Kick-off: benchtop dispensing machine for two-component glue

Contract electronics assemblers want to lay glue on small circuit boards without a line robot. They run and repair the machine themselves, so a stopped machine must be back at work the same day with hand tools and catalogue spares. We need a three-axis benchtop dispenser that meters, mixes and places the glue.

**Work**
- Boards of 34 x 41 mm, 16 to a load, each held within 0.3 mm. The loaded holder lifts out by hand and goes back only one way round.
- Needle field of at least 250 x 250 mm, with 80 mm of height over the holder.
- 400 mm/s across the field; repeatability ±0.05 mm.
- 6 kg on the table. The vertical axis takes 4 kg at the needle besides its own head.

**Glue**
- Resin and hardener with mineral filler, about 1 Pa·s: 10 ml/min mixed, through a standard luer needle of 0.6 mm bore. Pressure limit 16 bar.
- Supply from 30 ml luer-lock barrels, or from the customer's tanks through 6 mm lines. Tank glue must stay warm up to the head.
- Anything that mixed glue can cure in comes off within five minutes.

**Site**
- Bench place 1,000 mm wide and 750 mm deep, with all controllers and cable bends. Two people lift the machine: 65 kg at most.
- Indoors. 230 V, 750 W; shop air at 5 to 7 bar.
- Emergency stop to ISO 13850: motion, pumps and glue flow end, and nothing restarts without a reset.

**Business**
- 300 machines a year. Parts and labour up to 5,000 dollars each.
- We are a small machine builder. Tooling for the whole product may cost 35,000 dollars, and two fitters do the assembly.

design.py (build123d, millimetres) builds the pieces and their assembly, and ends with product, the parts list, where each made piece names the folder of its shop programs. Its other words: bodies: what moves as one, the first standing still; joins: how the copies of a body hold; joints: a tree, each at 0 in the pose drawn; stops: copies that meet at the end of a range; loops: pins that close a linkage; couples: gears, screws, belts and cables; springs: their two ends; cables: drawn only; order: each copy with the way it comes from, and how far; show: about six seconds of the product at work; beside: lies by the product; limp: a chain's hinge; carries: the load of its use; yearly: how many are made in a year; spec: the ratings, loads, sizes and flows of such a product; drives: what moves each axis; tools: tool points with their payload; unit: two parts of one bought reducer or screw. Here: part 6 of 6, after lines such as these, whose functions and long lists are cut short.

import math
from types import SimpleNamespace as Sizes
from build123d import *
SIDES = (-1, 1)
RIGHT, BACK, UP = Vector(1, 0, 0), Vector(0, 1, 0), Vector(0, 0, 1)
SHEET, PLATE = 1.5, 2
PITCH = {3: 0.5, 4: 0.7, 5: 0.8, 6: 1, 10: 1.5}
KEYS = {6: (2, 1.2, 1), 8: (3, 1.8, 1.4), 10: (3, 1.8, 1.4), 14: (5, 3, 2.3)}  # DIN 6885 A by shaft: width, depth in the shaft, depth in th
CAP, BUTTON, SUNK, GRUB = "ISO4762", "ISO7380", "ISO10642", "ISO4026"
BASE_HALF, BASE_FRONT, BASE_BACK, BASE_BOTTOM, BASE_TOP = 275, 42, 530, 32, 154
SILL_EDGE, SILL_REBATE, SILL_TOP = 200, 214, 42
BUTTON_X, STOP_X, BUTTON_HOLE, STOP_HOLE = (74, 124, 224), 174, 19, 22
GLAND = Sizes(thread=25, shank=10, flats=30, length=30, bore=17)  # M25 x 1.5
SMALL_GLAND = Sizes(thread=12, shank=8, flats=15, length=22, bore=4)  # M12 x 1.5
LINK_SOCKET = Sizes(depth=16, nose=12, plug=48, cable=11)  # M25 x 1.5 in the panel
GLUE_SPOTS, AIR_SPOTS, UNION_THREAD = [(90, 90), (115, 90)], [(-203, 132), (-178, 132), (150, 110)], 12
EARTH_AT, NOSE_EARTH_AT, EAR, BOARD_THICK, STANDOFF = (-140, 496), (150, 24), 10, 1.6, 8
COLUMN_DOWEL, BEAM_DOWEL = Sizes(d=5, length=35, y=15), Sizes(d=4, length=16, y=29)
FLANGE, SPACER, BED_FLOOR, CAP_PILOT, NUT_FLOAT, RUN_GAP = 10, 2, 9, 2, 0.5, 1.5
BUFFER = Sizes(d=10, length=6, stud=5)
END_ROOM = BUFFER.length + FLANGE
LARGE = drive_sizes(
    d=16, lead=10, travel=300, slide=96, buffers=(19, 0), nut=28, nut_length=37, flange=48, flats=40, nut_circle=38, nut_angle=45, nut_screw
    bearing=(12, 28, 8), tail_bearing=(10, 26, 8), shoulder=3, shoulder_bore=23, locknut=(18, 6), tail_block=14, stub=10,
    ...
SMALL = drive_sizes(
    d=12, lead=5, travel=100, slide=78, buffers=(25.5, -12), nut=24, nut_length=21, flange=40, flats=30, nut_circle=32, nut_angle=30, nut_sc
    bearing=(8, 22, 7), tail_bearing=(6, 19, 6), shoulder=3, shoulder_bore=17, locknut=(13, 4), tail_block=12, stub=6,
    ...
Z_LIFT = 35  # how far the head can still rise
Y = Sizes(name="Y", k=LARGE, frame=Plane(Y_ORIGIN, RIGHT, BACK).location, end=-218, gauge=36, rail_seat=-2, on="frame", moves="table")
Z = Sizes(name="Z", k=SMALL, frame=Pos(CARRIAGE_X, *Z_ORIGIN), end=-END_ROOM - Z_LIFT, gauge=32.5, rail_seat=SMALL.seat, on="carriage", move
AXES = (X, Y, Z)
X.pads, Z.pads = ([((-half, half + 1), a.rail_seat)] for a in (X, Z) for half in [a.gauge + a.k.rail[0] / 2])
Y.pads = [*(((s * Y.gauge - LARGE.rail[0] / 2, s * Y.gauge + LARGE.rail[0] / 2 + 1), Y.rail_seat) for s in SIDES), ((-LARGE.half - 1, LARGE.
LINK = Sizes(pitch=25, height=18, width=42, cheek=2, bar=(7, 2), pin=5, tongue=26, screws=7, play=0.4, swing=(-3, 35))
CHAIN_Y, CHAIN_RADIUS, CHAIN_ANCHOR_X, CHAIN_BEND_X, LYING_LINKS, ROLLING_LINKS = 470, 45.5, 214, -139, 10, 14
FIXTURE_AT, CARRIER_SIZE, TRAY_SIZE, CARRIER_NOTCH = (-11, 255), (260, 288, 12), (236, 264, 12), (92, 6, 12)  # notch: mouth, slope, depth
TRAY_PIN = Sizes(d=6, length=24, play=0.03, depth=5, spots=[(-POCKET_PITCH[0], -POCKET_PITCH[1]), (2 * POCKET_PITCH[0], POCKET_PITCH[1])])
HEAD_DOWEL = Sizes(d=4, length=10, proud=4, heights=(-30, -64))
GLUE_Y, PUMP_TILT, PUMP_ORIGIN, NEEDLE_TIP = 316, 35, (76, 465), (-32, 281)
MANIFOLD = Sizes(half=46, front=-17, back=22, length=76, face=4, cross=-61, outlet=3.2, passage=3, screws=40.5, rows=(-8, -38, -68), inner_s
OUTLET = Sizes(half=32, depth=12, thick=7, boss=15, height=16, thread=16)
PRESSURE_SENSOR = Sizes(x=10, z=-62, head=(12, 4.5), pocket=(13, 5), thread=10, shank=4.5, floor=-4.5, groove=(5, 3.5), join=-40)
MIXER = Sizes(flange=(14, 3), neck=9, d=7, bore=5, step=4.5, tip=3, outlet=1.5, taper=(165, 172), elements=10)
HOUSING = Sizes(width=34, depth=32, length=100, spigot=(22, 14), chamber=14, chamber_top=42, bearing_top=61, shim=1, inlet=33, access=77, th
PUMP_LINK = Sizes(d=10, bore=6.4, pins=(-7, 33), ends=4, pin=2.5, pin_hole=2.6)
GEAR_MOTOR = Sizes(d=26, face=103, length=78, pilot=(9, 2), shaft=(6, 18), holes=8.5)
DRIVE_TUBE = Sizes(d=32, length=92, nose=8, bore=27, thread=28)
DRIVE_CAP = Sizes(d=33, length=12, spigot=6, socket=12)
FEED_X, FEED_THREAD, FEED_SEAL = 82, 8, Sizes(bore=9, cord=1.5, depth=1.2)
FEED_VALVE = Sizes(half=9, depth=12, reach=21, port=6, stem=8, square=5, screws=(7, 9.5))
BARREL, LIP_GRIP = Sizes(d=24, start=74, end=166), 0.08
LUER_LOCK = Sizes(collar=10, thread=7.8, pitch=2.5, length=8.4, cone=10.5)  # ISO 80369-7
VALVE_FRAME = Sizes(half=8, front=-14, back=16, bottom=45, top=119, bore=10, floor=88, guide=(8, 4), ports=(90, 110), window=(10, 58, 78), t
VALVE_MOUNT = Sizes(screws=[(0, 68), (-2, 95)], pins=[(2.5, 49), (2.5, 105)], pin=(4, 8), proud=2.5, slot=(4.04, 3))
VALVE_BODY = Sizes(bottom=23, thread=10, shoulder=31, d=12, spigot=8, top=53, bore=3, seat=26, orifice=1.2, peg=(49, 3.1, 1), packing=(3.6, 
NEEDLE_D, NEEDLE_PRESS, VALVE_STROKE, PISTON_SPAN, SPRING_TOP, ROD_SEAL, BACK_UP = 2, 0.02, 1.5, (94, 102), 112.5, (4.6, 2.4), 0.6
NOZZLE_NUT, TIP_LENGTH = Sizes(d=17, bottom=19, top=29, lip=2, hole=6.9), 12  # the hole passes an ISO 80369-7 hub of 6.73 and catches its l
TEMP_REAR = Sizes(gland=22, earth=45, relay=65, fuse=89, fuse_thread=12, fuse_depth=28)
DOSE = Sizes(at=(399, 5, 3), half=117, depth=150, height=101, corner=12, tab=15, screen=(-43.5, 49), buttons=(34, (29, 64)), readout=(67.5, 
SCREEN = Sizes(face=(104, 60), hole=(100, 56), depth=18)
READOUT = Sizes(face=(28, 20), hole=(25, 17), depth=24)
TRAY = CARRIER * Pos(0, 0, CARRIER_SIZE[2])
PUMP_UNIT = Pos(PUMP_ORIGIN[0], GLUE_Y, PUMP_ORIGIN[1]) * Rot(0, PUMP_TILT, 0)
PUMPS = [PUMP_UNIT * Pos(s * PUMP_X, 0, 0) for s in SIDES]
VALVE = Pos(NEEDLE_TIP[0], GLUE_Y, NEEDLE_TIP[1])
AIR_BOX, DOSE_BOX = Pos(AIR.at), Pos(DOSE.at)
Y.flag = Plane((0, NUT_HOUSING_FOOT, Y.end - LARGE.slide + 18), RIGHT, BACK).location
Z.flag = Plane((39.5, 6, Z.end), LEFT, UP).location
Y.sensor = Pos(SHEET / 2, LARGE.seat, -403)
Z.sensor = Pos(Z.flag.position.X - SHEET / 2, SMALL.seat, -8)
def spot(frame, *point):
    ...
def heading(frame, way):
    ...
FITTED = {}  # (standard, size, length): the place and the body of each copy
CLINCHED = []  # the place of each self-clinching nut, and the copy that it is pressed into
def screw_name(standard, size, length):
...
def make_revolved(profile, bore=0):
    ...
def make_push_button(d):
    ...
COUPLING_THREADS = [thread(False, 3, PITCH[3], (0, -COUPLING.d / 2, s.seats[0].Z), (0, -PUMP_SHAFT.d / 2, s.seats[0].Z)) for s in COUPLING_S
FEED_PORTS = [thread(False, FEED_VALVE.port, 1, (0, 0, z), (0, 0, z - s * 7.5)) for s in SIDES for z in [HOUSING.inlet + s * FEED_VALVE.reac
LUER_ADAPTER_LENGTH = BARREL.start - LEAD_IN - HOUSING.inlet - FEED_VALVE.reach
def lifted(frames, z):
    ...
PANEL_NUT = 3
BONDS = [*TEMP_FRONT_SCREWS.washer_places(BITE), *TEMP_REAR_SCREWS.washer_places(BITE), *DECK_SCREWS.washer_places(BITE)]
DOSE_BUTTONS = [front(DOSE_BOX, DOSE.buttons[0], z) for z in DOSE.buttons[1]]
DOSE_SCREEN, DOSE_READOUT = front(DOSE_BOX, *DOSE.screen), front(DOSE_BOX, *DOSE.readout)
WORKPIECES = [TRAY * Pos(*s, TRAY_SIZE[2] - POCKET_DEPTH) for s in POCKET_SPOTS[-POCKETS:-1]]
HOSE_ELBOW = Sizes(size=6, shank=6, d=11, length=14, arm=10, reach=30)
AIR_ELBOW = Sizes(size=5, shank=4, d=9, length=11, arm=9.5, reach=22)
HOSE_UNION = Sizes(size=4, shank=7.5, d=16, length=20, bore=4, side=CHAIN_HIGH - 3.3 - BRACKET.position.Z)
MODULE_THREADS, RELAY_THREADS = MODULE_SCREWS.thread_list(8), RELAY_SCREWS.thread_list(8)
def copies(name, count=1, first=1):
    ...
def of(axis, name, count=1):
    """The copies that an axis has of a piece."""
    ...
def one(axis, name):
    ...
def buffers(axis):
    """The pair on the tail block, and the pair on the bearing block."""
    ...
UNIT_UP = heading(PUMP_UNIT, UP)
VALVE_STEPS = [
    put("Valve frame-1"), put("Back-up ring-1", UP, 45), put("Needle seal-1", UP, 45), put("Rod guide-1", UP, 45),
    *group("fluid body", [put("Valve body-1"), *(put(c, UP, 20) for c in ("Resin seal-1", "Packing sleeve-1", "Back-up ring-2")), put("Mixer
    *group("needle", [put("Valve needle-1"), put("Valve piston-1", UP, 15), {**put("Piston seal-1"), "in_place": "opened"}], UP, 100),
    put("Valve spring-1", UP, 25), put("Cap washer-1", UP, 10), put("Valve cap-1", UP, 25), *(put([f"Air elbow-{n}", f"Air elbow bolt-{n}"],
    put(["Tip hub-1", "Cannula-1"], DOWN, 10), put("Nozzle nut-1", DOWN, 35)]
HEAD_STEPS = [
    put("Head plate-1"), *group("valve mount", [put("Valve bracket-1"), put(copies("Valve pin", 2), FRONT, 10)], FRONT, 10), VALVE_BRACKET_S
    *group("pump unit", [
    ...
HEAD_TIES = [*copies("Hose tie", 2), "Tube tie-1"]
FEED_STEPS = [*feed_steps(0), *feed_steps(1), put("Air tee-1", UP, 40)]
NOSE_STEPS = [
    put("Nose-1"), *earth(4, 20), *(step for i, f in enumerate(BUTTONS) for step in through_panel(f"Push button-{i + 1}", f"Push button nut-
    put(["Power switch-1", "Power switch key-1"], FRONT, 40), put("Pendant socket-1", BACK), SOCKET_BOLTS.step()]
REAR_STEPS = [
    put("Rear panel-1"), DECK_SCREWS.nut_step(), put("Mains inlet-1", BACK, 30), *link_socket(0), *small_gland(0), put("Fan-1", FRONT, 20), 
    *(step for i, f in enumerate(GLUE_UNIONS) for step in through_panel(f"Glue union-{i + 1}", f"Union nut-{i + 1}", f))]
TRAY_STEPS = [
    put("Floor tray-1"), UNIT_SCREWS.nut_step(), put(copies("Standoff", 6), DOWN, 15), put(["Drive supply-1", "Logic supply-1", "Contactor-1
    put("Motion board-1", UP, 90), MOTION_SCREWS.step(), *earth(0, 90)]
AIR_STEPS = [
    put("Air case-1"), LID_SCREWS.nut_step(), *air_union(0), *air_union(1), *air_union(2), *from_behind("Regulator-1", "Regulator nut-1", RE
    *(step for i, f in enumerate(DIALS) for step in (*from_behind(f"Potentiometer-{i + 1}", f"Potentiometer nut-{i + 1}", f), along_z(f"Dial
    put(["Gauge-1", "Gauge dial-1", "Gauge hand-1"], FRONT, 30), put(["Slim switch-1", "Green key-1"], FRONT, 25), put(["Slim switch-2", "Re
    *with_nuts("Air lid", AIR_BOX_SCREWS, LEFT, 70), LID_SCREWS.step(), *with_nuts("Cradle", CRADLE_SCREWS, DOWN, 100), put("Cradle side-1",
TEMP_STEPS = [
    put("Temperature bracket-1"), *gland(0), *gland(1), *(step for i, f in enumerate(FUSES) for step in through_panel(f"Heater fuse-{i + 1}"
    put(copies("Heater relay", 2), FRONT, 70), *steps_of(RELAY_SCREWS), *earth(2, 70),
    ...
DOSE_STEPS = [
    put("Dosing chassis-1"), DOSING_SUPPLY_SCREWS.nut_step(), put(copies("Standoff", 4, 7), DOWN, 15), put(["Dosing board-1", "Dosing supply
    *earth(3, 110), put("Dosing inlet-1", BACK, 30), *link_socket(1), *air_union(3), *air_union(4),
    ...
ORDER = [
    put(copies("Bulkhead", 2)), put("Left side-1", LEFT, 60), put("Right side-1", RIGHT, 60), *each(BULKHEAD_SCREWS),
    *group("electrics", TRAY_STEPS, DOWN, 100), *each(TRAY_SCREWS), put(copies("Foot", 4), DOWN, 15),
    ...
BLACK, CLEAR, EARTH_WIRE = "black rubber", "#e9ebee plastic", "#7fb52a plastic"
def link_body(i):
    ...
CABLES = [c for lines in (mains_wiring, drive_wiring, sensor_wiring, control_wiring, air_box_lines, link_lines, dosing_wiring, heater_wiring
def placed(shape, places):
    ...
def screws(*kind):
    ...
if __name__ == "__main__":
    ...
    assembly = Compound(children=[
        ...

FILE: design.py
        DOSE_SCREEN * make_display(SCREEN, SHEET, 1.5, 4),  # Screen-1
        DOSE_SCREEN * Pos(0, 0, 1.5) * make_display_glass(SCREEN, 4),  # Screen glass-1
        DOSE_READOUT * make_display(READOUT, SHEET, 2, 3),  # Readout-1
        DOSE_READOUT * Pos(0, 0, 2) * make_display_glass(READOUT, 3),  # Readout glass-1
        *placed(make_push_button(SMALL_BUTTON_HOLE), DOSE_BUTTONS),  # Dosing button
        *placed(make_nut(SMALL_BUTTON_HOLE, SMALL_BUTTON_HOLE + 3, PANEL_NUT), lifted(DOSE_BUTTONS, -SHEET - PANEL_NUT)),  # Dosing button nut
        *placed(make_revolved([(8.4, -DOSE.at[2]), (10, 0)]), [DOSE_BOX * Pos(*s, 0) for s in corners(DOSE.half - 25, 58, (0, DOSE.depth / 2))]),  # Rubber foot

        *screws(SUNK, 3, 6),  # Countersunk screw M3x6
        *screws(SUNK, 3, 8),  # Countersunk screw M3x8
        *screws(SUNK, 3, 12),  # Countersunk screw M3x12
        *screws(SUNK, 3, 16),  # Countersunk screw M3x16
        *screws(SUNK, 4, 12),  # Countersunk screw M4x12
        *screws(SUNK, 4, 14),  # Countersunk screw M4x14
        *screws(SUNK, 4, 16),  # Countersunk screw M4x16
        *screws(GRUB, 3, 3),  # Set screw M3x3
        *screws(GRUB, 3, 4),  # Set screw M3x4
        *screws(GRUB, 3, 10),  # Set screw M3x10
        *screws(GRUB, 4, 8),  # Set screw M4x8
        *screws(GRUB, 4, 10),  # Set screw M4x10
        *screws(CAP, 3, 6),  # Cap screw M3x6
        *screws(CAP, 3, 8),  # Cap screw M3x8
        *screws(CAP, 3, 10),  # Cap screw M3x10
        *screws(CAP, 3, 12),  # Cap screw M3x12
        *screws(CAP, 3, 35),  # Cap screw M3x35
        *screws(CAP, 4, 8),  # Cap screw M4x8
        *screws(CAP, 4, 10),  # Cap screw M4x10
        *screws(CAP, 4, 12),  # Cap screw M4x12
        *screws(CAP, 4, 16),  # Cap screw M4x16
        *screws(CAP, 4, 50),  # Cap screw M4x50
        *screws(CAP, 4, 60),  # Cap screw M4x60
        *screws(CAP, 5, 12),  # Cap screw M5x12
        *screws(CAP, 5, 16),  # Cap screw M5x16
        *screws(CAP, 5, 20),  # Cap screw M5x20
        *screws(CAP, 5, 30),  # Cap screw M5x30
        *screws(CAP, 6, 14),  # Cap screw M6x14
        *screws(BUTTON, 3, 5),  # Button screw M3x5
        *screws(BUTTON, 3, 6),  # Button screw M3x6
        *screws(BUTTON, 3, 8),  # Button screw M3x8
        *screws(BUTTON, 3, 10),  # Button screw M3x10
        *screws(BUTTON, 3, 16),  # Button screw M3x16
        *screws(BUTTON, 4, 8),  # Button screw M4x8
        *screws(BUTTON, 4, 10),  # Button screw M4x10
        *screws(BUTTON, 4, 12),  # Button screw M4x12
        *screws(BUTTON, 4, 16),  # Button screw M4x16
        *screws(BUTTON, 5, 20),  # Button screw M5x20
    ])


def made(material, finish, *names, **more):
    return {name: {"folder": name.lower().replace(" ", "_"), "material": material, "finish": finish, **more} for name in names}


def bought(what, finish, material, grams, *threads, **more):
    return {"bought": what, "finish": finish, "material": material, "grams": grams, **({"threads": list(threads)} if threads else {}), **more}


def male(d, pitch, start, end):
    return thread(True, d, pitch, (0, 0, start), (0, 0, end))


def female(d, pitch, start, end):
    return thread(False, d, pitch, (0, 0, start), (0, 0, end))


def panel_nut(d, pitch, height=PANEL_NUT, finish="chrome"):
    return bought(f"panel nut M{d}x{pitch}", finish, "brass", round(d / 5), female(d, pitch, 0, height))


def drive_pieces(k, prefix, rail, screw, pair, tail, servo, belt, grams):
    """The bought parts of one size of axis; grams: rail, runner, screw, nut, bearing, servo, pulley."""
    rail_g, runner_g, screw_g, nut_g, bearing_g, servo_g, pulley_g = grams
    journal, profile = k.bearing[0], f"HTD {k.tooth_pitch}M"
    pieces = {
        "rail": bought(rail, "steel", "steel", rail_g), "runner": bought(rail, "steel", "steel", runner_g, *runner_threads(k)),
        "ball screw": bought(screw, "steel", "steel", screw_g, male(journal, 1, k.pair_end + 1, k.pulley_start)), "ball nut": bought(screw, "steel", "steel", nut_g),
        **{f"{name} key": bought(f"parallel key DIN 6885 A {KEYS[d][0]}x{KEYS[d][0]}x{k.key_length}", "steel", "steel", round(KEYS[d][0] ** 2 * k.key_length / 130, 1)) for name, d in (("screw", k.stub), ("motor", k.shaft))},
        "thrust inner ring": bought(pair, "steel", "steel", bearing_g // 3), "thrust outer ring": bought(pair, "steel", "steel", bearing_g - bearing_g // 3),
        "tail inner ring": {"bought": tail}, "tail outer ring": {"bought": tail},
        "spacer": bought(f"ground spacer ring {journal} x {SPACER}", "steel", "steel", journal / 8), "washer": {"bought": f"ISO7089 M{k.plate_screw}", "finish": "stainless steel"},
        "lock nut": bought(f"thin prevailing torque nut M{journal}x1", "steel", "steel", journal - 5, female(journal, 1, 0, k.locknut[1])),
        "servo": bought(servo, "black paint", "aluminium", servo_g), "servo rotor": bought(servo, "steel", "steel", servo_g // 9),
        "screw pulley": bought(f"toothed pulley {profile}, {k.teeth} teeth, keyed bore {k.stub}", "aluminium", "aluminium", pulley_g, *pulley_thread(k, k.stub)),
        "motor pulley": bought(f"toothed pulley {profile}, {k.teeth} teeth, keyed bore {k.shaft}", "aluminium", "aluminium", pulley_g, *pulley_thread(k, k.shaft)),
        "belt": bought(belt, BLACK, "rubber CR", k.belt)}
    return {(prefix + name).capitalize(): piece for name, piece in pieces.items()}


EXTRUDED, PLATE_ALLOY, SHEET_ALLOY, STEEL, STAINLESS = "aluminium 6063-T6", "aluminium 6061-T6", "aluminium 5052-H32", "steel DC01", "stainless steel 303"
SATIN, BLACK_COAT, BLACK_PLASTIC = "#e4e5e7 anodised aluminium", "#1d1d1f paint", "black plastic"
CHAIN, CYLINDER_SET = "drag chain 14 x 34, pitch 25, with snap-open bars", "progressive cavity rotor and sleeved FKM stator, 0.22 ml a turn"
GEARED, GAUGE_UNIT, TIP = "DC gear motor 24 V 15 W, 64:1, with encoder", "pressure gauge 0 to 1 MPa, 40 mm", "luer dispensing tip 20 G"
MAINS_ROCKER, SLIM, PUSH_IN = "rocker switch KCD4, 2 poles, 250 V 16 A", "rocker switch KCD3, 250 V 10 A", "bulkhead push-in union M12x1"
BALL_VALVE, BANJO, TIE = "three-way ball valve, L-port, 3 mm bore, 40 bar", "push-in banjo elbow M5 to 4 mm", "cable tie 2.5 mm"
TOUCH, READING = "4.3 inch serial touch screen 24 V 2 W", "digital pressure readout 24 V 1 W"
HOLDING = "spring-applied brake 24 V 6 W, 0.32 N m, with hub for a 6 mm shaft"
PIECES = {
    **made(EXTRUDED, SATIN, "Left side", "Right side", "Nose", "Left column", "Right column", "Beam", "Beam cover", "Y bed", "Y cover", "Z body", "Temperature box"),
    **made(SHEET_ALLOY, SATIN, "Deck", "Column cap", "Harness cap", "Y end plate", "Z cover", "Z motor hood", "X motor guard", "Chain bracket", "Temperature front", "Temperature bracket"),
    **made(SHEET_ALLOY, "aluminium", "Bulkhead"), **made("galvanised steel DX51D", "zinc steel", "Floor tray"), **made(STEEL, "#e4e5e7 paint", "Rear panel"),
    **made(PLATE_ALLOY, "aluminium", "Nose block", "X carriage", "X tail block", "Y tail block", "Y nut housing", "Bearing block", "Bearing cap", "Motor plate", "Z bearing block", "Z bearing cap", "Z tail block", "Z motor plate", "Valve piston"),
    **made(PLATE_ALLOY, SATIN, "Y saddle", "Table", "Corner stop", "Z top cap", "Z slide", "Head plate", "Inlet adapter"),
    **made(PLATE_ALLOY, SATIN, "Manifold", threads=[thread(False, PRESSURE_SENSOR.thread, 1, *((s * PRESSURE_SENSOR.x, y, PRESSURE_SENSOR.z) for y in (MANIFOLD.front + PRESSURE_SENSOR.pocket[1], PRESSURE_SENSOR.floor - 1.5))) for s in SIDES]),
    **made(PLATE_ALLOY, SATIN, "Outlet plate", threads=[female(OUTLET.thread, 1, -MANIFOLD.length - OUTLET.height, -MANIFOLD.length)]),
    **made(PLATE_ALLOY, "aluminium", "Valve frame", threads=[female(VALVE_FRAME.thread, 1, VALVE_FRAME.top, VALVE_FRAME.top - VALVE_FRAME.thread_depth)]),
    **made(PLATE_ALLOY, "#1d1d1f anodised aluminium", "Pump housing", threads=[female(HOUSING.thread, 1, HOUSING.length, HOUSING.length - DRIVE_TUBE.nose - 1.5), thread(False, FEED_THREAD, 1, (-HOUSING.width / 2, 0, HOUSING.inlet), (HOUSING.width / 2, 0, HOUSING.inlet))]),
    **made(PLATE_ALLOY, "#1d1d1f anodised aluminium", "Drive tube", threads=[male(HOUSING.thread, 1, HOUSING.length - DRIVE_TUBE.nose, HOUSING.length - 2), female(DRIVE_TUBE.thread, 1, HOUSING.length + DRIVE_TUBE.length, HOUSING.length + DRIVE_TUBE.length - DRIVE_CAP.spigot - 2)]),
    **made(PLATE_ALLOY, "#1d1d1f anodised aluminium", "Drive cap", threads=[male(DRIVE_TUBE.thread, 1, -DRIVE_CAP.spigot, -2)]),
    **made(STEEL, BLACK_COAT, "Nose end plate", "Air case", "Air lid", "Cradle", "Cradle side", "Cradle clamp", "Dosing chassis", "Dosing shell", "Dosing top"),
    **made("stainless steel 304", "stainless steel", "Face plate", "Sensor flag", "Valve bracket"),
    **made(STAINLESS, "stainless steel", "Pump shaft", "Pump link"), **made("stainless steel 420", "stainless steel", "Valve needle"),
    **made(STAINLESS, "stainless steel", "Mixer nut", threads=[male(OUTLET.thread, 1, 2, MIXER_NUT_SHANK)]),
    **made(STAINLESS, "stainless steel", "Valve body", threads=[male(VALVE_BODY.thread, 0.75, VALVE_BODY.bottom, VALVE_BODY.shoulder - 1.6)]),
    **made(STAINLESS, "stainless steel", "Nozzle nut", threads=[female(VALVE_BODY.thread, 0.75, NOZZLE_NUT.top, NOZZLE_NUT.top - 6.8)]),
    **made(STAINLESS, "stainless steel", "Valve cap", threads=[male(VALVE_FRAME.thread, 1, SPRING_TOP, VALVE_FRAME.top - 0.6)]),
    **made("brass C360", "brass", "Rod guide"), **made("stainless steel 304", "stainless steel", "Valve spring"),
    **made("phenolic laminate", "#f0480f plastic", "Carrier", "Work tray"), **made("FR4", "green plastic", "Motion board", "Dosing board"),

    **{screw_name(*kind): {"bought": "{} M{}x{}".format(*kind), "finish": "stainless steel"} for kind in FITTED},
    **drive_pieces(LARGE, "", "linear guide MGN15, rail 400 with two runners", "ball screw 1610 with flange nut, ends machined", "angular contact bearing 7001", "BEARING 6000",
                   "servo motor 60 mm, 48 V 200 W, 0.64 N m, 3000 rpm, with 17 bit encoder", "toothed belt HTD 260-5M-9", (420, 59, 650, 190, 21, 900, 28)),
    **drive_pieces(SMALL, "Z ", "linear guide MGN12, rail 200 with two runners", "ball screw 1205 with flange nut, ends machined", "angular contact bearing 708", "BEARING 626",
                   "servo motor 40 mm, 48 V 100 W, 0.32 N m, 3000 rpm, with 17 bit encoder", "toothed belt HTD 162-3M-6", (130, 34, 200, 95, 12, 450, 9)),
    "Screw brake": bought(HOLDING, "black paint", "steel", 180), "Brake hub": bought(HOLDING, "steel", "steel", 23, BRAKE_HUB_THREAD),
    **{name: bought(f"stud buffer {BUFFER.d} x {length}, M3, 90 Shore A", BLACK, "polyurethane rubber", round(length / 8, 1), male(3, PITCH[3], 0, -BUFFER.stud)) for name, length in (("Buffer", BUFFER.length), ("Z top buffer", END_ROOM))},
    **{name: {"bought": f"ISO2338 {d}x{length}", "finish": "stainless steel"} for name, (d, length) in {
        "Column dowel": (COLUMN_DOWEL.d, COLUMN_DOWEL.length), "Beam dowel": (BEAM_DOWEL.d, BEAM_DOWEL.length), "Head dowel": (HEAD_DOWEL.d, HEAD_DOWEL.length),
        "Tray pin": (TRAY_PIN.d, TRAY_PIN.length), "Valve pin": VALVE_MOUNT.pin, "Link pin": (PUMP_LINK.pin, PUMP_LINK.d)}.items()},
    "Foot": bought("machine foot 55 mm, M10", "#3a3d40 paint", "steel", 110, male(10, 1.5, BASE_BOTTOM, SILL_TOP)),
    "Push button": bought("metal push button 19 mm, 24 V 2 A", "stainless steel", "stainless steel", 18, male(BUTTON_HOLE, 1, 0, -22)), "Push button nut": panel_nut(BUTTON_HOLE, 1),
    "Stop button": bought("emergency stop button 22 mm, latching, 2 NC, 24 V 3 A", "#d81f26 plastic", "PA6", 35, male(STOP_HOLE, 1, 0, -14)), "Stop button nut": panel_nut(STOP_HOLE, 1),
    "Power switch": bought(MAINS_ROCKER, BLACK_PLASTIC, "PA6", 12), "Power switch key": bought(MAINS_ROCKER, "#d81f26 plastic", "PC", 2),
    "Heater switch": bought(MAINS_ROCKER, BLACK_PLASTIC, "PA6", 12), "Heater switch key": bought(MAINS_ROCKER, "#d81f26 plastic", "PC", 2),
    "Slim switch": bought(SLIM, BLACK_PLASTIC, "PA6", 6), "Green key": bought(SLIM, "#17a08c plastic", "PC", 1), "Red key": bought(SLIM, "#d81f26 plastic", "PC", 1),
    "Pendant socket": bought("D-sub socket DE-9 with M3 nuts", "#2a7fd0 plastic", "PBT", 9, *SOCKET_BOLTS.thread_list(4)),
    "Mains inlet": bought("IEC C14 inlet with fuse 250 V T6.3 A", BLACK_PLASTIC, "PA6", 22), "Dosing inlet": bought("IEC C14 inlet with switch and fuse 250 V T2 A", BLACK_PLASTIC, "PA6", 22),
    "Fan": bought("fan 60 x 15, 24 V 2 W", BLACK_PLASTIC, "PBT", 40, *FAN_SCREWS.thread_list(15)),
    "Gland": bought("cable gland M25x1.5 with multi-hole insert", BLACK_PLASTIC, "PA6", 16, male(GLAND.thread, 1.5, 0, -GLAND.shank)), "Gland nut": panel_nut(GLAND.thread, 1.5),
    "Link socket": bought("panel socket M25x1.5, 26 poles, 5 A", "nickel", "brass", 45, male(GLAND.thread, 1.5, 0, -GLAND.shank), male(GLAND.thread, 1.5, 3, LINK_SOCKET.nose)),
    "Link plug": bought("cable plug M25x1.5, 26 poles, 5 A, with cable clamp", "nickel", "brass", 60, female(GLAND.thread, 1.5, 3, LINK_SOCKET.nose + 1)),
    "Small gland": {"bought": "GLAND M12"}, "Small gland nut": panel_nut(SMALL_GLAND.thread, 1.5), "Guard grommet": bought("grommet 20 for a 1.5 mm panel", BLACK, "rubber EPDM", 2),
    "Lead grommet": bought("grommet 8 for a 9 mm wall", BLACK, "rubber EPDM", 1), "Hood grommet": bought("grommet 8 for a 1.5 mm panel", BLACK, "rubber EPDM", 0.4), "Column grommet": bought("grommet 8 for a 7 mm wall", BLACK, "rubber EPDM", 1),
    "Window liner": bought("self-adhesive rubber strip 35 x 1", BLACK, "rubber EPDM", 6), "Cap liner": bought("self-adhesive rubber strip 5 x 1", BLACK, "rubber EPDM", 1),
    "Glue union": bought("bulkhead union M12x1 for 6 mm hose", "stainless steel", "stainless steel", 22, male(UNION_THREAD, 1, 0, -PLATE - 8)),
    "Air union": bought(PUSH_IN, "brass", "brass", 18, male(UNION_THREAD, 1, 0, -SHEET - 8)), "Air union collar": bought(PUSH_IN, "#3d7fe0 plastic", "POM", 1), "Union nut": panel_nut(UNION_THREAD, 1),
    "Drive supply": bought("power supply 230 V to 48 V 12.5 A, 600 W, twice that for 5 s", "aluminium", "aluminium", 1000), "Logic supply": bought("power supply 230 V to 24 V 3.2 A, 75 W", "aluminium", "aluminium", 250),
    "Dosing supply": bought("power supply 230 V to 24 V 4.5 A, 100 W", "aluminium", "aluminium", 320), "Contactor": bought("DC contactor 2 poles 60 V 32 A, coil 24 V 3 W", "grey plastic", "PA6", 220),
    "Safety relay": bought("safety relay 24 V 2 W, two channels, monitored reset, 3 contacts of 6 A", "#e8c21a plastic", "PA6", 190),
    "Bus clamp": bought("braking clamp 48 V with 50 W resistor, switches at 54 V, bus terminals 32 A", "aluminium", "aluminium", 160),
    "Mains filter": bought("mains filter 250 V 6 A", "zinc steel", "steel", 120), "Servo driver": bought("servo driver 48 V, 10 A, 30 A peak, step and direction, safe torque off", "#26282b paint", "aluminium", 270),
    "Standoff": {"bought": "STANDOFF M3x8"}, "Clinch nut": {"bought": "CLINCH M3"}, "Earth nut": bought("nut M4 with captive toothed washer", "zinc steel", "steel", 1, female(4, 0.7, 0, 3.8)),
    "Earth washer": bought("serrated lock washer DIN 6798 A 4.3", "zinc steel", "steel", 0.2), "Serrated washer": bought("serrated lock washer DIN 6798 A 3.2", "stainless steel", "stainless steel", 0.1),
    "Earth lug": bought("ring terminal M4", "tin", "copper", 1), "Slot nut": bought("slot nut M6 with spring ball", "zinc steel", "steel", 10, female(6, 1, 0, 5)),
    "Home sensor": bought("slotted optical sensor 24 V 15 mA, NPN", BLACK_PLASTIC, "PBT", 4),
    "Violet workpiece": bought("customer's circuit board", "#8a5fb0 plastic", "FR4", 5, prop=True), "Green workpiece": bought("customer's circuit board", "#2e9a5c plastic", "FR4", 5, prop=True),
    "Chain anchor": bought(f"fixed end of {CHAIN}", "#2b2b2e plastic", "PA6-GF30", 5), "Chain link": bought(f"link of {CHAIN}", "#2b2b2e plastic", "PA6-GF30", 6), "Chain end": bought(f"moving end of {CHAIN}", "#2b2b2e plastic", "PA6-GF30", 5),
    "Hose union": bought("hose elbow 6 mm with M4 fixing stud", "brass", "brass", 28, male(4, 0.7, 0, -HOSE_UNION.shank)), "Hose union nut": {"bought": "ISO10511 M4"},
    "Manifold plug": {"bought": "ISO4026 M5x5", "finish": "stainless steel"}, "Port plug": bought("port plug M8x1", "stainless steel", "stainless steel", 2, male(FEED_THREAD, 1, 0, -6)),
    "Mixer": bought("static mixer 5 mm, 10 elements, bell mouth, stepped tip", "#a9d3bd plastic", "PP", 4), "Pump inner ring": {"bought": "BEARING 686"}, "Pump outer ring": {"bought": "BEARING 686"},
    "Pump shim": bought("shim ring 9 x 12.5 x 1", "steel", "steel", 0.5), "Seal spacer": bought("spacer ring 9 x 12.5 x 3", "steel", "steel", 1.4), "Spigot seal": {"bought": "ORING 18.5x1.5", "material": "rubber FKM"},
    "Lip seal": bought("pressure lip seal 6 x 13 x 4, 10 bar", BLACK, "rubber FKM", 1), "Rotor": bought(CYLINDER_SET, "stainless steel", "stainless steel", 6),
    "Pressure sensor": bought("pressure sensor M10x1, 0 to 25 bar, 5 V 10 mA", "stainless steel", "stainless steel", 7, male(PRESSURE_SENSOR.thread, 1, 0, -PRESSURE_SENSOR.shank)),
    "Stator": bought(CYLINDER_SET, BLACK, "rubber FKM", 8), "Stator sleeve": bought(CYLINDER_SET, "stainless steel", "stainless steel", 44), "Bleed screw": bought("knurled bleed screw M5", "white plastic", "POM", 2, male(5, 0.8, 0, -8)),
    "Gear motor": bought(GEARED, "steel", "steel", 170, *(thread(False, 3, 0.5, (s * GEAR_MOTOR.holes, 0, 0), (s * GEAR_MOTOR.holes, 0, 6.5)) for s in SIDES)), "Gear motor shaft": bought(GEARED, "steel", "steel", 10),
    "Coupling": bought("rigid shaft coupling 6 to 6", "steel", "steel", 13, *COUPLING_THREADS),
    "Pump socket": bought("panel socket M12, 8 poles, 2 A", "nickel", "brass", 14, male(DRIVE_CAP.socket, 1, 0, -9), male(DRIVE_CAP.socket, 1, 3, 10)),
    "Pump plug": bought("cable plug M12, 8 poles, 2 A", "nickel", "brass", 28, female(DRIVE_CAP.socket, 1, 3, 11)), "Plug boot": bought("bend relief for M12 plug", BLACK, "rubber CR", 3),
    **dict.fromkeys(("Left feed valve", "Right feed valve"), bought(BALL_VALVE, "stainless steel", "stainless steel", 110, *FEED_PORTS)), "Feed valve handle": bought(BALL_VALVE, "#2b2b2e plastic", "PA6-GF30", 12), "Feed seal": {"bought": "ORING 9x1.5", "material": "rubber FKM"},
    "Luer adapter": bought("luer lock adapter M6", "nickel", "stainless steel", 9, male(FEED_VALVE.port, 1, 0, -6), male(LUER_LOCK.thread, LUER_LOCK.pitch, LUER_ADAPTER_LENGTH - LUER_LOCK.length, LUER_ADAPTER_LENGTH)),
    "Barrel": bought("syringe barrel 30 ml with luer lock", "#e4e9ee plastic", "PP", 12, female(LUER_LOCK.thread, LUER_LOCK.pitch, BARREL.start - LUER_LOCK.length, BARREL.start)), "Barrel piston": bought("barrel piston 30 ml", "white plastic", "HDPE", 2),
    "Barrel cap": bought("bayonet barrel adapter 30 ml with seal and air stem", "#14a077 plastic", "POM", 9), "Air tee": bought("push-in Y 4 mm", "#4f8fe0 plastic", "POM", 7),
    "Hose elbow": bought("swivel hose elbow M6", "brass", "brass", 20, male(6, 1, 0, -HOSE_ELBOW.shank)), "Air elbow": bought(BANJO, BLACK_PLASTIC, "POM", 2), "Air elbow bolt": bought(BANJO, "nickel", "brass", 3, male(5, 0.8, 0, -AIR_ELBOW.shank)),
    **dict.fromkeys(("Hose tie", "Twin hose tie", "Tube tie"), bought(TIE, "white plastic", "PA6", 0.3)),
    "Resin seal": {"bought": "ORING 2x1", "material": "rubber FKM"}, "Mixer seal": {"bought": "ORING 3x1", "material": "rubber FKM"}, "Packing sleeve": bought("PTFE tube 2.1 x 3.5, cut to length", "white plastic", "PTFE", 0.2),
    "Piston seal": {"bought": "ORING 7x1.5", "material": "rubber NBR"}, "Needle seal": {"bought": "ORING 2x1.5", "material": "rubber FKM"}, "Cap washer": bought("sealing washer 12 x 15 x 1", "white plastic", "PTFE", 0.1),
    "Back-up ring": bought("back-up ring 2 x 4.6 x 0.6", "white plastic", "PTFE", 0.02), "Tip hub": bought(TIP, "#c2303c plastic", "PP", 1), "Cannula": bought(TIP, "stainless steel", "stainless steel", 0.05),
    "Gauge ring": panel_nut(GAUGE_HOLE, 1, 4), "Gauge": bought(GAUGE_UNIT, "chrome", "steel", 50, male(GAUGE_HOLE, 1, 0, -12)), "Gauge dial": bought(GAUGE_UNIT, "#e8eaf6 paint", "aluminium", 3), "Gauge hand": bought(GAUGE_UNIT, "black paint", "aluminium", 0.1),
    "Regulator": bought("panel pressure regulator 0.05 to 0.7 MPa", "#26282b paint", "aluminium", 90, male(REGULATOR_THREAD, 1, -SHEET, 7)), "Regulator nut": panel_nut(REGULATOR_THREAD, 1, 4, BLACK_PLASTIC),
    "Air knob": bought("regulator knob 24", BLACK_PLASTIC, "ABS", 6), "Dosing knob": bought("regulator knob 26", "#b9b9b6 plastic", "ABS", 6),
    "Potentiometer": bought("potentiometer 100k, 12 mm", "zinc steel", "steel", 4, male(DIAL_THREAD, 0.75, -SHEET, 3)), "Potentiometer nut": panel_nut(DIAL_THREAD, 0.75, 2), "Dial knob": bought("knob 15 for a 6 mm shaft", BLACK_PLASTIC, "ABS", 2),
    "Solenoid valve": bought("solenoid valve 5/2, 24 V 3 W", "aluminium", "aluminium", 120, *MODULE_THREADS),
    "Shot timer": bought("timer module 24 V 1 W, with trigger input, two pot inputs and a 1 A output", BLACK_PLASTIC, "ABS", 45, *MODULE_THREADS),
    "Heater fuse": bought("panel fuse holder 5 x 20 with fuse 250 V T0.5 A", BLACK_PLASTIC, "PA6", 6, male(TEMP_REAR.fuse_thread, 1, 0, -10)), "Heater fuse nut": panel_nut(TEMP_REAR.fuse_thread, 1),
    "Temperature controller": bought("temperature controller 1/16 DIN, 230 V 4 W", "#222326 plastic", "PC", 130), "Heater relay": bought("solid state relay 230 V 3 A", BLACK_PLASTIC, "PBT", 30, *RELAY_THREADS),
    "Screen": bought(TOUCH, BLACK_PLASTIC, "ABS", 110), "Screen glass": bought(TOUCH, "#3c4246 plastic", "glass", 10), "Readout": bought(READING, BLACK_PLASTIC, "ABS", 25), "Readout glass": bought(READING, "#2a2f7a plastic", "PC", 1),
    "Dosing button": bought("push button 16 mm, 24 V 2 A", "#35363a paint", "aluminium", 10, male(SMALL_BUTTON_HOLE, 1, 0, -22)), "Dosing button nut": panel_nut(SMALL_BUTTON_HOLE, 1), "Rubber foot": {"bought": "FOOT 10x3"},
}


def named(steps):
    """Every copy that these steps put."""
    return [c for step in steps for c in (named(step["steps"]) if "group" in step else step["put"]) if c[0] != "@"]


def bodies():
    """What moves as one; a later body takes its copies out of the earlier ones."""
    z_unit = next(step["steps"] for step in ORDER if step.get("group") == "Z unit")
    moving = {
        "carriage": ["X carriage-1", "Z cover-1", "Twin hose tie-1", *named(z_unit)], "head": ["Z slide-1", *copies("Head dowel", 2), *HEAD_TIES, *named(HEAD_STEPS + FEED_STEPS)],
        "table": ["Y saddle-1", "Y nut housing-1", "Table-1", *copies("Tray pin", 2), "Carrier-1", "Work tray-1", *copies("Corner stop", 4), *copies("Violet workpiece", 2), "Green workpiece-1"],
        "needle": ["Valve needle-1", "Valve piston-1", "Piston seal-1"],
        **{f"pump {name} rotor": [f"{p}-{i + 1}" for p in ("Pump shaft", "Pump link", "Rotor", "Coupling", "Gear motor shaft")] + copies("Pump inner ring", 2, 2 * i + 1) + copies("Link pin", 2, 2 * i + 1) for i, name in enumerate("AB")},
        **{link_body(i): [f"Chain link-{i + 1}"] for i in range(LYING_LINKS, len(LINKS))}}
    owner = {copy: body for body, names in moving.items() for copy in names}
    for i, a in enumerate(AXES):
        owner.update(dict.fromkeys([*of(a, "runner", 4), one(a, "ball nut"), f"Sensor flag-{i + 1}"], a.moves))
        owner.update(dict.fromkeys([*(one(a, p) for p in ("ball screw", "tail inner ring", "spacer", "lock nut", "screw key", "screw pulley")), *of(a, "thrust inner ring", 2)], f"{a.name} screw"))
        owner.update(dict.fromkeys([one(a, "servo rotor"), one(a, "motor key"), one(a, "motor pulley")], f"{a.name} rotor"))
    owner["Brake hub-1"] = "Z screw"
    owner.update({f"{screw_name(*kind)}-{i + 1}": body for kind, fitted in FITTED.items() for i, (_, body) in enumerate(fitted)})
    return {body: [c for c in owner if owner[c] == body] for body in dict.fromkeys(["frame", *owner.values()])}


def joined(kind, firsts, seconds):
    return [[a, b, kind] for a, b in zip(firsts, seconds if isinstance(seconds, list) else [seconds] * len(firsts))]


# Bearings, dowels, self-clinching nuts, standoffs and luers are drawn at the nominal size of their seats; their grip lies in their own tolerance, knurl or cone
# Set screws and the screws of moving parts get threadlocker, and threads in a passage get sealant; neither is listed as a join
JOINS = [
    *([one(a, "tail inner ring"), one(a, "ball screw"), "press"] for a in AXES),
    *joined("press", copies("Column dowel", 4), 2 * ["Left side-1"] + 2 * ["Right side-1"]), *joined("press", copies("Beam dowel", 4), "Beam-1"), *joined("press", copies("Head dowel", 2), "Z slide-1"),
    *joined("press", copies("Tray pin", 2), "Table-1"), *joined("press", copies("Valve pin", 2), "Valve bracket-1"), *joined("press", copies("Link pin", 4), [f"Pump link-{n}" for n in (1, 1, 2, 2)]),
    *joined("press", copies("Standoff", 10), ["Floor tray-1"] * 6 + ["Dosing chassis-1"] * 4),
    *joined("press", copies("Clinch nut", len(CLINCHED)), [host for _, host in CLINCHED]), ["Window liner-1", "Right side-1", "glue"], ["Cap liner-1", "Harness cap-1", "glue"],
    *joined("press", copies("Pump inner ring", 4), [f"Pump shaft-{n}" for n in (1, 1, 2, 2)]), *joined("press", copies("Pump outer ring", 4), [f"Pump housing-{n}" for n in (1, 1, 2, 2)]),
    *joined("press", copies("Lip seal", 2), copies("Pump housing", 2)), *joined("press", copies("Plug boot", 2), copies("Pump plug", 2)),
    *joined("press", copies("Barrel cap", 2) + copies("Barrel piston", 2), 2 * copies("Barrel", 2)),
    *joined("press", ["Valve piston-1", "Rod guide-1", "Air knob-1", "Dosing knob-1", *copies("Dial knob", 2)], ["Valve needle-1", "Valve frame-1", *copies("Regulator", 2), *copies("Potentiometer", 2)]),
    *joined("snap", ["Power switch-1", "Mains inlet-1", "Dosing inlet-1", "Screen-1", "Readout-1"], ["Nose-1", "Rear panel-1", "Dosing chassis-1", "Dosing shell-1", "Dosing shell-1"]), *joined("snap", copies("Slim switch", 2), "Air case-1"),
    *joined("snap", copies("Heater switch", 2) + copies("Temperature controller", 2), 2 * copies("Temperature front", 2)), *joined("glue", copies("Rubber foot", 4), "Dosing chassis-1"),
    *joined("linked", copies("Chain link", LYING_LINKS), ["Chain anchor-1", *copies("Chain link", LYING_LINKS)]),
    ["Work tray-1", "Carrier-1", "rests"], *joined("rests", [*copies("Violet workpiece", 2), "Green workpiece-1"], "Work tray-1")]


def stroke(a):
    """How far the slide can go each way from where it stands, up to the buffers."""
    most = -END_ROOM - a.end
    return [most - a.k.travel, most]


def axis_joints(a):
    way, k = heading(a.frame, UP), a.k
    return [{"name": a.name, "type": "slide", "on": a.on, "moves": a.moves, "at": spot(a.frame, 0, 0, a.end), "axis": way, "range": stroke(a)},
            {"name": f"{a.name} screw", "type": "hinge", "on": a.on, "moves": f"{a.name} screw", "at": spot(a.frame, 0, 0, k.shoulder), "axis": way},
            {"name": f"{a.name} rotor", "type": "hinge", "on": a.on, "moves": f"{a.name} rotor", "at": spot(a.frame, 0, k.centres, k.block_length), "axis": way}]


def chain_bends(travel=0):
    """The angle at each pin, with the carriage moved so far."""
    shift = travel / 2
    for _ in range(3):
        shift += (PINS[-1].X + travel - chain_pins(shift)[-1].X) / 2
    turns = chain_headings(chain_pins(shift))
    return [b - a for a, b in zip([0, *turns], turns)]


def show():
    steps, at = [], {"X": 0, "Y": 0}

    def go(seconds, **to):
        start, count = dict(at), max(1, math.ceil(abs(to.get("X", at["X"]) - at["X"]) / 12.5))
        for i in range(1, count + 1):
            at.update({name: start.get(name, 0) + (value - start.get(name, 0)) * i / count for name, value in to.items()})
            chain = {f"chain {j + 1}": round(bend - drawn, 2) for j, (bend, drawn) in enumerate(zip(chain_bends(at["X"]), chain_bends())) if j not in (6, 9)} if "X" in to else {}
            steps.append({"move": {**{name: round(at[name], 1) for name in to}, **chain}, "seconds": round(seconds / count, 2), "steady": True})

    work = WORKPIECES[0].position.Z + BOARD_THICK + 2 - NEEDLE_TIP[1]
    for board in WORKPIECES:
        x, y = board.position.X - NEEDLE_TIP[0], GLUE_Y - board.position.Y
        go(0.5, X=x - 12, Y=y - 15, Z=work + 15)
        go(0.15, Z=work)
        go(0.05, valve=VALVE_STROKE)
        for dx, dy in ((12, -15), (12, 15), (-12, 15), (-12, -15)):
            go(0.24, X=x + dx, Y=y + dy, **{pump: at.get(pump, 0) + 45 for pump in ("pump A", "pump B")})
        go(0.05, valve=0)
        go(0.15, Z=work + 15)
    go(0.9, X=125, Y=stroke(Y)[0] + 5, Z=Z_LIFT - 5)
    return steps


def plain(value):
    """Vectors and tuples as lists of rounded numbers."""
    if isinstance(value, dict):
        return {key: plain(v) for key, v in value.items()}
    if isinstance(value, (list, tuple, Vector)):
        return [plain(v) for v in value]
    return round(value, 4) + 0 if isinstance(value, float) else value


product = plain({
    "name": "Benchtop servo glue dispenser",
    "yearly": 300,
    "pieces": PIECES,
    "bodies": bodies(),
    "joins": JOINS,

    "joints": [
        *(joint for a in AXES for joint in axis_joints(a)),
        # Link and rotor turn as one with the shaft; in the pump the rotor's axis circles the other way on the link's joints
        *({"name": f"pump {name}", "type": "hinge", "on": "head", "moves": f"pump {name} rotor", "at": spot(f, 0, 0, HOUSING.bearing_top), "axis": UNIT_UP} for name, f in zip("AB", PUMPS)),
        {"name": "valve", "type": "slide", "on": "head", "moves": "needle", "at": spot(VALVE, 0, 0, PISTON_SPAN[0]), "axis": UP, "range": [0, VALVE_STROKE]},
        *({"name": f"chain {i + 1}", "type": "hinge", "on": link_body(LYING_LINKS + i - 1), "moves": link_body(LYING_LINKS + i), "at": (p.X, CHAIN_Y, p.Y), "axis": BACK,
           "range": [round(limit - bend, 1) for limit in (LINK.swing if i else (0, LINK.swing[1]))], "limp": True} for i, (p, bend) in enumerate(zip(PINS, chain_bends())))],
    "loops": [{"between": [link_body(len(LINKS) - 1), "carriage"], "at": CHAIN_END.position, "axis": BACK}],
    "stops": [
        *({"joint": a.name, "at": at, "between": [slide, buffer]} for a, body in zip(AXES, ("X carriage-1", "Y nut housing-1", "Z slide-1"))
          for at, slide, (buffer, _) in zip(stroke(a), (body, body if a is Z else one(a, "ball nut")), buffers(a))),
        {"joint": "valve", "at": 0, "between": ["Valve needle-1", "Valve body-1"]}, {"joint": "valve", "at": VALVE_STROKE, "between": ["Valve piston-1", "Valve cap-1"]}],
    "couples": [couple for a in AXES for couple in (
        {"follows": f"{a.name} screw", "drive": a.name, "ratio": -360 / a.k.lead, "between": [one(a, "ball screw"), one(a, "ball nut")], "unit": True},
        {"follows": f"{a.name} rotor", "drive": f"{a.name} screw", "between": [one(a, "motor pulley"), one(a, "screw pulley")], "belt": one(a, "belt")})],
    "springs": [{"copy": "Valve spring-1", "from": ["needle", spot(VALVE, 0, 0, PISTON_SPAN[1])], "to": ["head", spot(VALVE, 0, 0, SPRING_TOP)]}],
    # Force = 2 pi x torque x 0.9 / lead, with three times the torque at peak; speed = 3000 rpm x lead.
    "drives": [
        *({"joint": a.name, "by": [one(a, "servo"), one(a, "servo rotor")], "rated": 360, "peak": 1080, "speed": 50 * a.k.lead, "brake": a is Z} for a in AXES),
        *({"joint": f"pump {name}", "by": [f"Gear motor-{i + 1}", f"Gear motor shaft-{i + 1}"], "rated": 0.8, "peak": 1.8, "speed": 720} for i, name in enumerate("AB")),
        # Air at 5 and 7 bar on the piston; the spring takes 20 N of it when opening and adds 16 N when shutting
        {"joint": "valve", "by": ["Valve frame-1", "Valve piston-1"], "rated": 37, "peak": 52, "speed": 100}],
    "tools": [{"on": "Cannula-1", "at": VALVE.position, "payload_kg": 4}, {"on": "Work tray-1", "at": spot(TRAY, 0, 0, TRAY_SIZE[2]), "payload_kg": 6}],
    "carries": [{"on": ["Work tray-1"], "newtons": 60}],
    "beside": ["Dosing chassis-1"],
    # Rails
    #   230 V: inlet with T6.3 A fuse > filter > power switch > logic supply, drive supply and both temperature boxes (5 mm cables)
    #   Earth: wires to studs in floor tray, rear panel, nose, temperature bracket, dosing chassis and dosing shell; decks and temperature boxes through screws with serrated washers,
    #     the sides through the floor tray's screws, the dosing top through its bare countersinks
    #   48 V 12.5 A, 25 A for 5 s: drive supply > contactor > braking clamp (8 mm, 2 x 4 mm2) > one 6 mm lead (2 x 1.5 mm2) to each servo driver.
    #     At rated power the motors draw 500 W / 0.85 = 12.3 A from it; the drivers' bus limits (10, 10 and 5 A) keep the peak at 25 A, so full peak force is had up to 330 mm/s
    #   24 V 3.2 A: logic supply > motion board (4 mm), with 5 V 0.5 A from the board's converter, and safety relay (3 mm)
    #   Safety relay: both contacts of the stop button (4 mm) drop it, and only the reset button (3 mm) picks it up again. Its three contacts carry
    #     SAFE (the board's "stop", 3 mm): contactor coil, Z brake, shot timer and solenoid valve; so it cuts the 48 V, sets the brake and shuts the needle
    #     the drivers' torque-off inputs (3 mm each)
    #     24 V for the pumps' bridges, from the dosing board's "halt" and back (4 mm); that board senses it, and drops its run when it goes
    #   24 V 4.5 A: the dosing controller's own inlet (T2 A) and supply > dosing board (4 mm, 5 A fuse); both pumps at their limit take 3 A
    # Loads and inputs
    #   X, Y, Z servo: drivers 1, 2, 3 (10 A, 30 A peak), each by a 6 mm power cable and a 5 mm encoder cable; step, direction and alarm by 4 mm from the board
    #   Z brake: the board's "brake" output (3 mm) > driver 3 > two cores of the Z power cable > from the motor's plug to the brake on the screw (3 mm)
    #   Home sensors: "X home", "Y home", "Z home" (3 mm); buttons: "start", "purge" (3 mm); fan: "fan" (3 mm); pendant socket: "pendant", RS-232 (4 mm)
    #   Shot timer with its dials and rockers: supply and trigger from "valve" (3 mm); its output works the solenoid valve
    #   Dosing controller: an 11 mm link cable with a 26 pole plug at each end carries "pump A", "pump B", "sensors", "halt" and "trigger" (dose, ready, and its call for the needle to open)
    #   Pump motors and their encoders: one H-bridge each (3.6 A, limited to 1.5 A), by 5.5 mm cables with M12 plugs
    #   Pressure sensors in the manifold: "sensors" (3 mm); either one stops both pumps at 16 bar
    #   Heated hoses, 230 V 40 W each, with earthed braid, thermal cut-out and thermocouple: switch, T0.5 A fuse, temperature controller and solid state relay each (5 mm)
    # Plugs, by JST series and number of ways; only leads of one pin-out share a kind on a board
    #   Motion board: supply VH 2, brake XA 2, fan PH 2, buttons XH 2, stop XA 3, valve PH 3, home sensors XH 3, pendant PH 4, dosing XH 4, drivers XH 6
    #   Dosing board: supply VH 2, buttons XH 2, halt VH 3, readout XH 3, screen XA 4, sensors PH 4, trigger XH 4, pumps XH 6
    # Hoses and tubes are listed with the cables
    "cables": CABLES,
    "order": ORDER,
    "show": show(),
    "spec": {
        "grams": 55000,
        "volts": 230, "watts": 750, "loads": [{"in": "Valve frame-1", "bar": 7}, {"in": "Manifold-1", "bar": 16}],
        "flows": [{"of": "mixed resin", "bar": 16, "in": spot(PUMP_UNIT, 0, 0, -MIXER.taper[1]), "out": spot(VALVE, 0, 0, 1), "open": {"valve": VALVE_STROKE}, "shut": {"valve": 0}, "bore": 0.5}]},
})
